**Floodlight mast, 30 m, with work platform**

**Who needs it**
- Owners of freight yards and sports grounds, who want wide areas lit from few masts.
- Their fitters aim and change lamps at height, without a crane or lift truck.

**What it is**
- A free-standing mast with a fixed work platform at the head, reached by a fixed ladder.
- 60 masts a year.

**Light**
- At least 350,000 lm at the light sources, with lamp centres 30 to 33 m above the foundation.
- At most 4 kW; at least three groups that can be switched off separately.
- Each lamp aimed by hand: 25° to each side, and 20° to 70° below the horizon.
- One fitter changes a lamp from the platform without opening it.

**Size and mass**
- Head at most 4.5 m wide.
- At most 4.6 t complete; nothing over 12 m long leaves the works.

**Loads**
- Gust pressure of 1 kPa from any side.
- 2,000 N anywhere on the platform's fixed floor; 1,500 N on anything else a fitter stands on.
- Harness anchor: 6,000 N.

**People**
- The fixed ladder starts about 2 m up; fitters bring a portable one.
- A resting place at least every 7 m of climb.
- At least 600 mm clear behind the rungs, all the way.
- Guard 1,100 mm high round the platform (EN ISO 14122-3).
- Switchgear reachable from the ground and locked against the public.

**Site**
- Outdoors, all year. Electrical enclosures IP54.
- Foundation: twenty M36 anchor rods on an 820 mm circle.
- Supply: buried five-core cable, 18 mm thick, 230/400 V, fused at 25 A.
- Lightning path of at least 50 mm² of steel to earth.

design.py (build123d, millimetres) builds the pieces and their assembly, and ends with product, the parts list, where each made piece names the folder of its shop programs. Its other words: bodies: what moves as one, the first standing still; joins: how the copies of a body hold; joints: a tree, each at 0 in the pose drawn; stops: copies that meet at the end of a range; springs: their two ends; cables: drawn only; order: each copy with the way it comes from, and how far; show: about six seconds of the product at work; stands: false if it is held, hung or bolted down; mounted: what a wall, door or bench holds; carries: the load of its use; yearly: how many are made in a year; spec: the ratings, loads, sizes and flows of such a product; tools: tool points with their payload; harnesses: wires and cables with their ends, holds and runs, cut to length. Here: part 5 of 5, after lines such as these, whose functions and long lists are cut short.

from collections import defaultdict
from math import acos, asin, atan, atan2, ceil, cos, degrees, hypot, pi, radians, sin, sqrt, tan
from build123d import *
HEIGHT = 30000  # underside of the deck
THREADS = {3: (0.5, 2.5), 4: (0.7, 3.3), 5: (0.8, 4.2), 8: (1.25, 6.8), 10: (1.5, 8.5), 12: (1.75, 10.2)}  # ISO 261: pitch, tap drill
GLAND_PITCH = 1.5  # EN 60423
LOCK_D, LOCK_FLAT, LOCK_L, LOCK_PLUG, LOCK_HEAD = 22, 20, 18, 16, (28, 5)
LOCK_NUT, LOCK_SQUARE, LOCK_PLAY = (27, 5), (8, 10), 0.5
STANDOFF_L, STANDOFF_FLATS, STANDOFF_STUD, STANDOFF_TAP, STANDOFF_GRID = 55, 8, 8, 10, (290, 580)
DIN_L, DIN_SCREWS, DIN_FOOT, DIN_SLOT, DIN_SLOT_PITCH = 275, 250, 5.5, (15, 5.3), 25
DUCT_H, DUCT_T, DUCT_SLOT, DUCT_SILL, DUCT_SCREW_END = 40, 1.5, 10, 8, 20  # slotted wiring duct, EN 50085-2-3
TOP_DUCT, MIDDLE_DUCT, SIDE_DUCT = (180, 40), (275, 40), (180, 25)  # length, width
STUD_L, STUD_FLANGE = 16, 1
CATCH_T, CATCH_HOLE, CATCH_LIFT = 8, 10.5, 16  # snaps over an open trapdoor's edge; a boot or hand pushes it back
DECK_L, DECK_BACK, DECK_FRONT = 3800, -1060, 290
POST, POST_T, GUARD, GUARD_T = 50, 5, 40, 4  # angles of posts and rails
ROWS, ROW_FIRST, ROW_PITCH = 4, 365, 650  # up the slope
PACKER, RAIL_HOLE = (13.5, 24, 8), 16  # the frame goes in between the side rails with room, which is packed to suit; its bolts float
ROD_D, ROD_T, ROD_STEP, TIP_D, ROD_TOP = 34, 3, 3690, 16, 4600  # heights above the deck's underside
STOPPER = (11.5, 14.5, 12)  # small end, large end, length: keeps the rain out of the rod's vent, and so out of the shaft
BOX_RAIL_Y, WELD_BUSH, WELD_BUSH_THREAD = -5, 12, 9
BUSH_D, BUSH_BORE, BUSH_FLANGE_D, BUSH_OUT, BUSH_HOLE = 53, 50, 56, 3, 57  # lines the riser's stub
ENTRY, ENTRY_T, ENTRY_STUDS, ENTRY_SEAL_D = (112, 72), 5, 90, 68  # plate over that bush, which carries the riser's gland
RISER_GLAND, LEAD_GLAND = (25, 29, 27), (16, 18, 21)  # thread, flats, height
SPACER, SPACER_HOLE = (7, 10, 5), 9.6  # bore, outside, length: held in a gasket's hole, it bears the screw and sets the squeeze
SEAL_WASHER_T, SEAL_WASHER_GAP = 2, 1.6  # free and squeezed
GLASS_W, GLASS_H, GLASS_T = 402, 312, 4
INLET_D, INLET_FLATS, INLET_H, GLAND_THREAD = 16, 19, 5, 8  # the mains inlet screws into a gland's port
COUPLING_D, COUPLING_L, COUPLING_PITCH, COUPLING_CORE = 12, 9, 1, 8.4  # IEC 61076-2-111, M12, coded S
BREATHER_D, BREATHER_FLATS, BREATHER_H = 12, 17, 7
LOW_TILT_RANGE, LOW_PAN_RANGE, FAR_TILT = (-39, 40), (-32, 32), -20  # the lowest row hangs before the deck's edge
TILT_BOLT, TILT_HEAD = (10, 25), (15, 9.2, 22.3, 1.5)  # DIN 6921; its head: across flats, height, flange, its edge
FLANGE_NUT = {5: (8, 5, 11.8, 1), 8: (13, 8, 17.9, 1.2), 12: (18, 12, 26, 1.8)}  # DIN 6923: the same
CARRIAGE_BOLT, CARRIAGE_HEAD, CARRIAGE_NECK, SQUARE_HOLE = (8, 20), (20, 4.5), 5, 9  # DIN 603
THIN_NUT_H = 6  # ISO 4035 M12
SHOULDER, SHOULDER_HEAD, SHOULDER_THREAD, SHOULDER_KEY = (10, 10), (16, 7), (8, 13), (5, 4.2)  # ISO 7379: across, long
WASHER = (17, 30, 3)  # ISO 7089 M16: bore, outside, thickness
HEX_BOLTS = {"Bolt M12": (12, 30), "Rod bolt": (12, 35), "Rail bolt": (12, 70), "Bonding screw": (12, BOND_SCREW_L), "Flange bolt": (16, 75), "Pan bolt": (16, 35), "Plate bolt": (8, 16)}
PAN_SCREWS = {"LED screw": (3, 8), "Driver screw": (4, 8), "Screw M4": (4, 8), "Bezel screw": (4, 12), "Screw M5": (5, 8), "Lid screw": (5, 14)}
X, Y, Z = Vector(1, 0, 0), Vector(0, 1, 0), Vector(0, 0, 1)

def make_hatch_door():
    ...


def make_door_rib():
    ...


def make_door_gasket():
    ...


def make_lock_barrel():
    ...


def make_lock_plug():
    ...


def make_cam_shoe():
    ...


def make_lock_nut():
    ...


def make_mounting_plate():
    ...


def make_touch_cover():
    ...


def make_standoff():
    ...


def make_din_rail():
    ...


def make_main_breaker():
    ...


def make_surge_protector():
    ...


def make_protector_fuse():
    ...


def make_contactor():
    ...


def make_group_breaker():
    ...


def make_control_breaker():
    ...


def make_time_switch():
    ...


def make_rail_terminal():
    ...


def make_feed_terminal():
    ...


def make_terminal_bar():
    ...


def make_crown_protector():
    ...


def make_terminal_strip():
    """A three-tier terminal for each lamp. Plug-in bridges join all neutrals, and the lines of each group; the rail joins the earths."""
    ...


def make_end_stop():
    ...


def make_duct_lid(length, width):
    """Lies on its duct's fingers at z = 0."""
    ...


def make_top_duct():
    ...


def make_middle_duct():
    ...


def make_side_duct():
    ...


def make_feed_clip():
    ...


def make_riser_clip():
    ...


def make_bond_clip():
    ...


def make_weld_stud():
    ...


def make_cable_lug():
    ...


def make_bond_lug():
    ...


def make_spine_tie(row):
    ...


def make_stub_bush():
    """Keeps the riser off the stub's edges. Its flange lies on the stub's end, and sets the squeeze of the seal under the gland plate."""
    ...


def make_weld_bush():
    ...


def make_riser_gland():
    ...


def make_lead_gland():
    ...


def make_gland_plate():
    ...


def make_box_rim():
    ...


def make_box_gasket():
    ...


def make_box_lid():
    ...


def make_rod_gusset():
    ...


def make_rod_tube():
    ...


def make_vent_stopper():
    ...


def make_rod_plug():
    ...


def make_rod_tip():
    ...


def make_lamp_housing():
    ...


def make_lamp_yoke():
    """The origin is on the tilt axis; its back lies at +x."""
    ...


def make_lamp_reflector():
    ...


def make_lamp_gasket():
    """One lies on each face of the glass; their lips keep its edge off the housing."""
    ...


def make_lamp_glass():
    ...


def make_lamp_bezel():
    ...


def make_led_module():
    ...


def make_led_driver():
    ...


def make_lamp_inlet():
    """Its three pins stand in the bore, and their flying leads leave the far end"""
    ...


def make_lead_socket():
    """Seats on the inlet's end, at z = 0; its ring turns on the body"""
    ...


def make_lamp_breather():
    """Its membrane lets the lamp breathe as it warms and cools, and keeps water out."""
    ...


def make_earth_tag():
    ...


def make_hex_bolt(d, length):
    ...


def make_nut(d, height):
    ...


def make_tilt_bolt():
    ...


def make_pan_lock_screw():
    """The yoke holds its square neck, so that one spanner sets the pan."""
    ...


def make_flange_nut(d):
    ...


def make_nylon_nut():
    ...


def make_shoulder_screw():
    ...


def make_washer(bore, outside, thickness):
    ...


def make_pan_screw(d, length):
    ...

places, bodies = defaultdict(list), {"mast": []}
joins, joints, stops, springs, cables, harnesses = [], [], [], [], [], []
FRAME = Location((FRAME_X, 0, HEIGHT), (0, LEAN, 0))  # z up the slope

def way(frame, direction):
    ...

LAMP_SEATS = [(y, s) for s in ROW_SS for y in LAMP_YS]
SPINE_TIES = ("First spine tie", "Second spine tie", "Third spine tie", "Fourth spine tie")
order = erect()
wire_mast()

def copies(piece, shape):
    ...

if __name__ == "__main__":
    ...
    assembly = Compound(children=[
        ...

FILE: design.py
        *copies("Box rim", make_box_rim()),  # Box rim
        *copies("Rod tube", make_rod_tube()),  # Rod tube
        *copies("Rod gusset", make_rod_gusset()),  # Rod gusset
        *copies("Rod plug", make_rod_plug()),  # Rod plug
        *copies("Vent stopper", make_vent_stopper()),  # Vent stopper
        *copies("Rod tip", make_rod_tip()),  # Rod tip
        *copies("First spine tie", make_spine_tie(0)),  # First spine tie
        *copies("Second spine tie", make_spine_tie(1)),  # Second spine tie
        *copies("Third spine tie", make_spine_tie(2)),  # Third spine tie
        *copies("Fourth spine tie", make_spine_tie(3)),  # Fourth spine tie
        *copies("Lamp housing", make_lamp_housing()),  # Lamp housing
        *copies("Lamp inlet", make_lamp_inlet()),  # Lamp inlet
        *copies("Lead socket", make_lead_socket()),  # Lead socket
        *copies("Lamp breather", make_lamp_breather()),  # Lamp breather
        *copies("Earth tag", make_earth_tag()),  # Earth tag
        *copies("LED driver", make_led_driver()),  # LED driver
        *copies("LED module", make_led_module()),  # LED module
        *copies("Lamp reflector", make_lamp_reflector()),  # Lamp reflector
        *copies("Lamp gasket", make_lamp_gasket()),  # Lamp gasket
        *copies("Lamp glass", make_lamp_glass()),  # Lamp glass
        *copies("Lamp bezel", make_lamp_bezel()),  # Lamp bezel
        *copies("Lamp yoke", make_lamp_yoke()),  # Lamp yoke
        *copies("DIN rail", make_din_rail()),  # DIN rail
        *copies("End stop", make_end_stop()),  # End stop
        *copies("Terminal strip", make_terminal_strip()),  # Terminal strip
        *copies("Crown protector", make_crown_protector()),  # Crown protector
        *copies("Cable lug", make_cable_lug()),  # Cable lug
        *copies("Bond lug", make_bond_lug()),  # Bond lug
        *copies("Stub bush", make_stub_bush()),  # Stub bush
        *copies("Breather seal", make_washer(BREATHER_D, BREATHER_FLATS, SEAL_WASHER_T)),  # Breather seal
        *copies("Gland seal", make_washer(BUSH_FLANGE_D, ENTRY_SEAL_D, SEAL_WASHER_T)),  # Gland seal
        *copies("Box breather", make_lamp_breather()),  # Box breather
        *copies("Riser gland", make_riser_gland()),  # Riser gland
        *copies("Lead gland", make_lead_gland()),  # Lead gland
        *copies("Yoke gland", make_lead_gland()),  # Yoke gland
        *copies("Gland plate", make_gland_plate()),  # Gland plate
        *copies("Box gasket", make_box_gasket()),  # Box gasket
        *copies("Box lid", make_box_lid()),  # Box lid
        *copies("Mounting plate", make_mounting_plate()),  # Mounting plate
        *copies("Feed terminal", make_feed_terminal()),  # Feed terminal
        *copies("Rail terminal", make_rail_terminal()),  # Rail terminal
        *copies("Earth bar", make_terminal_bar()),  # Earth bar
        *copies("Neutral bar", make_terminal_bar()),  # Neutral bar
        *copies("Main breaker", make_main_breaker()),  # Main breaker
        *copies("Protector fuse", make_protector_fuse()),  # Protector fuse
        *copies("Surge protector", make_surge_protector()),  # Surge protector
        *copies("Contactor", make_contactor()),  # Contactor
        *copies("Control breaker", make_control_breaker()),  # Control breaker
        *copies("Time switch", make_time_switch()),  # Time switch
        *copies("Group breaker", make_group_breaker()),  # Group breaker
        *copies("Feed clip", make_feed_clip()),  # Feed clip
        *copies("Riser clip", make_riser_clip()),  # Riser clip
        *copies("Bond clip", make_bond_clip()),  # Bond clip
        *copies("Top duct", make_top_duct()),  # Top duct
        *copies("Top duct lid", make_duct_lid(*TOP_DUCT)),  # Top duct lid
        *copies("Middle duct", make_middle_duct()),  # Middle duct
        *copies("Middle duct lid", make_duct_lid(*MIDDLE_DUCT)),  # Middle duct lid
        *copies("Side duct", make_side_duct()),  # Side duct
        *copies("Side duct lid", make_duct_lid(*SIDE_DUCT)),  # Side duct lid
        *copies("Standoff", make_standoff()),  # Standoff
        *copies("Touch cover", make_touch_cover()),  # Touch cover
        *copies("Hatch door", make_hatch_door()),  # Hatch door
        *copies("Door rib", make_door_rib()),  # Door rib
        *copies("Door gasket", make_door_gasket()),  # Door gasket
        *copies("Lock barrel", make_lock_barrel()),  # Lock barrel
        *copies("Lock nut", make_lock_nut()),  # Lock nut
        *copies("Lock plug", make_lock_plug()),  # Lock plug
        *copies("Cam shoe", make_cam_shoe()),  # Cam shoe
        *copies("Bolt M12", make_hex_bolt(*HEX_BOLTS["Bolt M12"])),  # Bolt M12
        *copies("Rod bolt", make_hex_bolt(*HEX_BOLTS["Rod bolt"])),  # Rod bolt
        *copies("Rail bolt", make_hex_bolt(*HEX_BOLTS["Rail bolt"])),  # Rail bolt
        *copies("Bonding screw", make_hex_bolt(*HEX_BOLTS["Bonding screw"])),  # Bonding screw
        *copies("Flange bolt", make_hex_bolt(*HEX_BOLTS["Flange bolt"])),  # Flange bolt
        *copies("Pan bolt", make_hex_bolt(*HEX_BOLTS["Pan bolt"])),  # Pan bolt
        *copies("Plate bolt", make_hex_bolt(*HEX_BOLTS["Plate bolt"])),  # Plate bolt
        *copies("Tilt bolt", make_tilt_bolt()),  # Tilt bolt
        *copies("Pan lock screw", make_pan_lock_screw()),  # Pan lock screw
        *copies("Shoulder screw", make_shoulder_screw()),  # Shoulder screw
        *copies("Weld stud", make_weld_stud()),  # Weld stud
        *copies("Weld bush", make_weld_bush()),  # Weld bush
        *copies("Flange nut M5", make_flange_nut(5)),  # Flange nut M5
        *copies("Flange nut M8", make_flange_nut(8)),  # Flange nut M8
        *copies("Flange nut M12", make_flange_nut(12)),  # Flange nut M12
        *copies("Nylon nut M16", make_nylon_nut()),  # Nylon nut M16
        *copies("Thin nut M12", make_nut(12, THIN_NUT_H)),  # Thin nut M12
        *copies("Washer M16", make_washer(*WASHER)),  # Washer M16
        *copies("Rail packer", make_washer(*PACKER)),  # Rail packer
        *copies("Spacer", make_washer(*SPACER)),  # Spacer
        *copies("LED screw", make_pan_screw(*PAN_SCREWS["LED screw"])),  # LED screw
        *copies("Driver screw", make_pan_screw(*PAN_SCREWS["Driver screw"])),  # Driver screw
        *copies("Screw M4", make_pan_screw(*PAN_SCREWS["Screw M4"])),  # Screw M4
        *copies("Bezel screw", make_pan_screw(*PAN_SCREWS["Bezel screw"])),  # Bezel screw
        *copies("Screw M5", make_pan_screw(*PAN_SCREWS["Screw M5"])),  # Screw M5
        *copies("Lid screw", make_pan_screw(*PAN_SCREWS["Lid screw"])),  # Lid screw
    ])


def made(material, finish, *names):
    return {name: {"folder": name.lower().replace(" ", "_"), "material": material, "finish": finish} for name in names}


def bought(name, material, finish, grams, **more):
    return {"bought": name, "material": material, "finish": finish, "grams": grams, **more}


def thread(male, d, pitch, start, end):
    return {"male": male, "d": d, "pitch": pitch, "from": [0, 0, start], "to": [0, 0, end]}


def all_lamps(joint, angle):
    return {f"{joint} {n + 1}": angle for n in range(len(LAMP_SEATS))}


GALVANISED, STAINLESS, DEVICE = "zinc steel", ("stainless steel 304", "stainless steel"), ("PA6-GF30 V0", "light grey plastic")
HINGE = "two-piece weld-on pin hinge 16 x 80, greased"  # a brass ring lies between its halves
LOCK = "quarter-turn cam lock for enclosures, IP65, barrel M22 x 18, key for a square of 8, steel cam 35 x 4 with acetal cap"  # it comes with a seal under its head
CATCHES = [joint["name"] for joint in joints if joint["name"].endswith("catch")]
TRAPDOORS = {joint["name"]: joint["range"][1] for joint in joints if joint["name"] + " catch" in CATCHES}

product = {
    "name": "Floodlight mast, 30 m, with fixed platform",
    "yearly": 60,
    "pieces": {
        **made("structural steel S355", GALVANISED, "Hatch shell", "Foot shell", "Bottom tip shell", "Middle mouth shell", "Middle tip shell", "Top mouth shell", "Top tip shell", "Handhole shell",
               "Bottom butt ring", "Bottom tip ring", "Middle butt ring", "Middle tip ring", "Top butt ring", "Hatch stiffener", "Middle mouth band", "Top mouth band",
               "Base flange", "Base gusset", "Top flange", "Top gusset", "Jack lug", "Hatch frame half", "Crown plate", "Main beam", "Spine", "Spine foot", "Frame arm", "Lamp bar", "Lamp plate",
               "Rung", "Crossbar", "Grab hoop", "Lifting eye", "Harness eye", "Guard post", "Lamp yoke", "Hinge lug"),
        **made("mild steel S235", GALVANISED, "Guide pin", "Earth lug", "Ladder lug", "Hook pad", "Cable hook", "Mounting strip", "Lock keeper", "Padlock staple", "Hatch door", "Door rib",
               "Mounting plate", "Handhole collar", "Handhole rim", "Handhole cover", "Catch lug", "Trapdoor catch", "Channel stiffener",
               "Stile", "Cage hoop", "Rest hoop", "Cage bar", "Rest cage bar", "Tray side angle", "Tray back angle", "Tray toe board",
               "Tray stay", "Rest trapdoor", "Rest trapdoor rib", "Hinge strap", "Rear joist", "Middle joist", "Front joist", "Hatch header", "Long channel", "End channel",
               "Floor bearer", "Floor panel", "Centre floor", "Deck trapdoor", "Deck trapdoor rib", "Back rail", "Side handrail", "Side knee rail", "Back toe board",
               "Side toe board", "Front toe board", "Front rail", "Front strut", "Frame side", "Bolt sleeve", "Box stub", "Box back", "Box floor", "Box wall", "Box rim", "Box lid", "Gland plate",
               "Rod flange", "Rod gusset", "Rod tube", "Rod plug", "Rod tip"),
        **made(*STAINLESS, "Catch spring"),
        **made("PC V0", "clear", "Touch cover"),
        # Gaskets and sealing washers have their free size, and reach into what squeezes them
        **made("foam", "black rubber", "Door gasket", "Box gasket", "Handhole gasket"),
        **made("acetal (POM)", "black plastic", "Stub bush"),
        **made("aluminium A356", "light grey paint", "Lamp housing"),
        **made("aluminium 5052-H32", "light grey paint", "Lamp bezel"),
        **made("aluminium 1050-H14", "white paint", "Lamp reflector"),
        **made("silicone", "light grey rubber", "Lamp gasket"),
        "Lamp glass": bought(f"toughened glass pane {GLASS_W} x {GLASS_H} x {GLASS_T}", "glass", "clear", 1250),

        "LED module": bought("COB LED module 54 V 190 W 26000 lm, with push-in holder", "aluminium", "#f4e9b0 plastic", 35),
        "LED driver": bought("LED driver 230 V 200 W, 54 V 3.5 A out, potted, earthed metal case, push-in clamps", "aluminium", "aluminium", 850),
        "Lamp inlet": bought("circular power connector M12 S, 2 pins and earth, panel plug M16 x 1.5 with seal and flying leads, 630 V 12 A, IP68", "brass", "nickel-plated", 25,
                             threads=[thread(True, INLET_D, GLAND_PITCH, 0, -GLAND_THREAD), thread(True, COUPLING_D, COUPLING_PITCH, INLET_H, INLET_H + COUPLING_L)]),
        "Lead socket": bought("circular power connector M12 S, 2 poles and earth, cable socket with cord grip for 7 mm, 630 V 12 A, IP68", DEVICE[0], "black plastic", 25,
                              threads=[thread(False, COUPLING_D, COUPLING_PITCH, 2 * COUPLING_PITCH - COUPLING_L, 0)]),
        **{piece: bought(f"{kind} plug M12 x 1.5, {rating}", "PA6", "black plastic", 3, threads=[thread(True, BREATHER_D, GLAND_PITCH, 0, -GLAND_THREAD)])
           for piece, kind, rating in (("Lamp breather", "membrane breather", "IP68"), ("Box breather", "breather and drain", "IP66"))},
        "Earth tag": bought("bare ring terminal 1.5 to 2.5 mm2, M4", "copper, tinned", "tin", 1.2),
        "Riser gland": bought("screw-in brass gland M25 x 1.5 with captive seal, without locknut, for a cable of 14 mm, IP68", "brass", "nickel-plated", 73, threads=[thread(True, RISER_GLAND[0], GLAND_PITCH, 0, -GLAND_THREAD)]),
        **{piece: bought("screw-in brass gland M16 x 1.5 with captive seal, without locknut, for a cable of 5 to 9 mm, IP68", "brass", "nickel-plated", 26,
                         threads=[thread(True, LEAD_GLAND[0], GLAND_PITCH, 0, -GLAND_THREAD)]) for piece in ("Lead gland", "Yoke gland")},
        "Breather seal": bought("flat rubber sealing washer M12, 12 x 17 x 2", "rubber EPDM", "black rubber", 0.3),
        "Gland seal": bought("flat rubber sealing washer, 56 x 68 x 2", "rubber EPDM", "black rubber", 2.8),
        **dict.fromkeys(SPINE_TIES, bought("coated stainless cable tie 7.9 x 520", "stainless steel 316", "stainless steel", 10, flexible=True)),
        "Vent stopper": bought("tapered rubber stopper {} to {} x {}".format(*STOPPER), "rubber EPDM", "light grey rubber", 2),
        "Hinge pin half": bought(HINGE, "mild steel S235", GALVANISED, 76),
        "Hinge socket half": bought(HINGE, "mild steel S235", GALVANISED, 45),
        "Lock barrel": bought(LOCK, "zinc die-cast", "chrome", 33, threads=[thread(True, LOCK_D, GLAND_PITCH, 0, -LOCK_L)]),
        "Lock plug": bought(LOCK, "zinc steel", GALVANISED, 55),
        "Cam shoe": bought(LOCK, "acetal (POM)", "black plastic", 2),
        "Lock nut": bought(LOCK, "zinc steel", GALVANISED, 10, threads=[thread(False, LOCK_D, GLAND_PITCH, 0, LOCK_NUT[1])]),
        "DIN rail": bought(f"DIN rail EN 60715 35 x 7.5, slotted, {DIN_L} long", "zinc steel", GALVANISED, 85),
        "Main breaker": bought("circuit breaker 4-pole C25 400 V 6 kA, with two-chamber clamps", *DEVICE, 272),
        "Surge protector": bought("modular lightning and surge protector, type 1+2, 3 poles and neutral, 400 V, 12.5 kA 10/350 a pole", *DEVICE, 520),
        "Protector fuse": bought("modular fuse holder 3-pole 690 V, with surge-rated fuse links 14 x 51 that bear 12.5 kA 10/350", *DEVICE, 340),
        "Crown protector": bought("slim modular surge protector, type 2, 3 poles and neutral, 400 V 40 kA", *DEVICE, 300),
        "Contactor": bought("modular contactor 3-pole 40 A 400 V, coil 230 V", *DEVICE, 350),
        "Group breaker": bought("circuit breaker 1-pole D10 230 V 6 kA", *DEVICE, 67),  # D: six drivers start at once
        "Control breaker": bought("circuit breaker 1-pole C6 230 V 6 kA", *DEVICE, 67),
        "Time switch": bought("modular astronomical time switch 230 V 16 A", *DEVICE, 140),
        "Feed terminal": bought("rail terminal block, 4 joined clamps of 10 mm2, 800 V 57 A", *DEVICE, 32),
        "Rail terminal": bought("screw terminal for a 35 mm rail, 10 mm2 800 V 57 A", *DEVICE, 14),
        "Earth bar": bought("rail earth terminal block, 6 joined clamps of 16 mm2", DEVICE[0], "green plastic", 85),
        "Neutral bar": bought("rail neutral terminal block, 6 joined clamps of 10 mm2, 800 V 57 A", DEVICE[0], "blue plastic", 50),
        "Terminal strip": bought("rail terminal strip of 16 three-tier installation terminal blocks L/N/PE, screw clamps 0.5 to 6 mm2, 400 V 32 A, with earthing feet and plug-in bridges", *DEVICE, 480),
        **{f"{place} duct{lid}": bought(f"{kind}slotted wiring duct {width} x {DUCT_H}, {length} long", "PVC", "grey plastic", round(length * grams_a_mm))
           for place, (length, width) in (("Top", TOP_DUCT), ("Middle", MIDDLE_DUCT), ("Side", SIDE_DUCT)) for lid, kind, grams_a_mm in (("", "", 0.18), (" lid", "snap-on lid for ", 0.06))},
        "End stop": bought("end clip for a 35 mm rail", DEVICE[0], "dark grey plastic", 9),
        "Standoff": bought(f"hexagon standoff M5 x {STANDOFF_L}, male-female", "zinc steel", GALVANISED, 23, threads=[thread(True, 5, 0.8, 0, -STANDOFF_STUD), thread(False, 5, 0.8, STANDOFF_L, STANDOFF_L - STANDOFF_TAP)]),
        "Feed clip": bought("one-screw cable clamp for 18 mm, M5", DEVICE[0], "black plastic", 3),
        "Riser clip": bought("one-screw cable clamp for 14 mm, M5", DEVICE[0], "black plastic", 2),
        "Cable grip": bought("wire mesh cable support grip with offset eye, for 12 to 16 mm", *STAINLESS, 60, flexible=True),
        "Earth stud": bought("flanged earthing weld stud M8 x 16", *STAINLESS, 7, threads=[thread(True, 8, 1.25, STUD_FLANGE, STUD_L)]),
        "Weld stud": bought("weld stud M5 x 16, ISO 13918 PT, stainless", *STAINLESS, 2.1, threads=[thread(True, 5, 0.8, 2 * STUD_FLANGE, STUD_L)]),
        "Weld bush": bought(f"weld-on blind threaded bush M5, {WELD_BUSH} x {WELD_BUSH}", *STAINLESS, 9, threads=[thread(False, 5, 0.8, WELD_BUSH, WELD_BUSH - WELD_BUSH_THREAD)]),
        "Shoulder screw": bought("shoulder screw 10 x 10, M8, ISO 7379, stainless", *STAINLESS, 20.4, threads=[thread(True, 8, 1.25, -2.8, -SHOULDER_THREAD[1])]),
        **{f"Flange nut M{d}": bought(f"serrated flange nut M{d}, {grade}, DIN 6923", *stuff, grams, threads=[thread(False, d, THREADS[d][0], 0, FLANGE_NUT[d][1])])
           for d, grade, stuff, grams in ((5, "A2", STAINLESS, 2.1), (8, "A2", STAINLESS, 7.9), (12, "class 8, hot-dip galvanised", ("steel, class 8", GALVANISED), 22.3))},
        "Tilt bolt": bought("serrated hex flange bolt M{} x {}, A2-70, DIN 6921".format(*TILT_BOLT), *STAINLESS, 30.1, threads=[thread(True, 10, 1.5, -3, -TILT_BOLT[1])]),  # set with anti-seize paste
        "Pan lock screw": bought("carriage bolt M{} x {}, DIN 603, A2-70".format(*CARRIAGE_BOLT), *STAINLESS, 13, threads=[thread(True, 8, 1.25, -CARRIAGE_NECK - 1.25, -CARRIAGE_BOLT[1])]),
        "Spacer": bought("round spacer, bore {}, outside {}, {} long, stainless".format(*SPACER), *STAINLESS, 1.6),
        "Bond clip": bought("one-screw cable clamp for 4.8 mm, for a stud", DEVICE[0], "black plastic", 1.3),
        "Cable lug": bought("bare ring terminal 16 mm2, M8", "copper, tinned", "tin", 4.5),
        "Bond lug": bought("bare ring terminal 6 mm2, M8", "copper, tinned", "tin", 4),
        **{piece: {"bought": f"ISO4017 M{d}x{length} 8.8 hot-dip galvanised", "finish": GALVANISED} for piece, (d, length) in HEX_BOLTS.items()},
        **{piece: {"bought": f"ISO7045 M{d}x{length} A2 stainless", "finish": STAINLESS[1]} for piece, (d, length) in PAN_SCREWS.items()},  # those on the crown are set with thread locker
        "Nylon nut M16": {"bought": "ISO7040 M16 hot-dip galvanised", "finish": GALVANISED},
        "Thin nut M12": {"bought": "ISO4035 M12 hot-dip galvanised", "finish": GALVANISED},
        "Washer M16": bought("plain washer M16, ISO 7089, hot-dip galvanised", "zinc steel", GALVANISED, 11.3),
        "Rail packer": bought("thick washer for steel structures M12, DIN 7989, hot-dip galvanised", "zinc steel", GALVANISED, 19.4),
    },
    "bodies": bodies,
    "joins": joins,
    "joints": joints,
    "stops": stops,
    "springs": springs,
    "cables": cables,  # pull ropes, safety wires and lanyards
    "harnesses": harnesses,
    "order": order,
    "show": [
        {"move": {"lock": 90, **dict.fromkeys(CATCHES, CATCH_LIFT)}, "seconds": 0.5},
        {"move": {"door": 120, **TRAPDOORS}, "seconds": 1.2},
        {"move": {**dict.fromkeys(CATCHES, 0), **all_lamps("tilt", FAR_TILT)}, "seconds": 1},
        {"move": all_lamps("pan", LOW_PAN_RANGE[0]), "seconds": 1},
        {"light": True, "seconds": 1},
        {"move": dict.fromkeys(CATCHES, CATCH_LIFT), "seconds": 0.3},
        {"move": {"door": 0, **dict.fromkeys(TRAPDOORS, 0), **all_lamps("pan", 0)}, "seconds": 1},
        {"move": {"lock": 0, **dict.fromkeys(CATCHES, 0), **all_lamps("tilt", 0)}, "seconds": 0.5},
    ],
    "carries": [{"on": ["Floor panel-1"], "newtons": 2000}, {"on": ["Rest trapdoor-1"], "newtons": 1500}, {"on": ["Rung-4"], "newtons": 1500},
                {"on": ["Lamp bar-1"], "newtons": 1500}],  # the lowest bar is the step for work on the top row
    "stands": False,
    "mounted": ["Base flange-1"],
    "spec": {
        "size": [None, DECK_L + 2 * GUARD, HEIGHT + ROD_TOP],
        "grams": 4_300_000,
        "volts": 400, "amps": 25, "hz": 50, "ka": 6, "bil_kv": 4, "watts": 3200, "watts_lost": 1950, "cooling": "AN", "ip": "IP54",
        "swap": {"pull": way(FRAME, -X), "grip": f"Lamp housing-{len(LAMP_SEATS)}", "live": False, "tools": True,
                 "release": "unplug the lead's socket, slacken two tilt bolts, lift them out of the yoke's hooks, and last unhook the safety wire; the lamp stays shut"},
        "loads": [
            {"on": "Crown plate-1", "newtons": 6000, "way": -X},  # a gust of 1 kPa on the whole crown
            {"on": "Middle butt ring-1", "newtons": 22000, "way": -X},  # the same on shaft and ladder, taken at their middle
            {"on": f"Lamp bar-{ROWS}", "newtons": 1000, "way": -X},  # the same on the top row
            {"on": "Back rail-2", "newtons": 450, "way": -X},  # 300 N a metre between posts
            {"on": "Harness eye-1", "newtons": 6000, "way": (X - Z).normalized()},  # an arrested fall, EN 355
        ],
        "mates": [["Base flange-1", "PCD 820"], ["DIN rail-2", "DIN rail"], ["Main breaker-1", "DIN foot"], ["Lamp inlet-1", "gland M16"], ["Lead gland-1", "gland M16"],
                  ["Riser gland-1", "gland M25"], ["Earth stud-1", "stud M8"], ["Cable lug-1", "lug M8"]],
    },
}
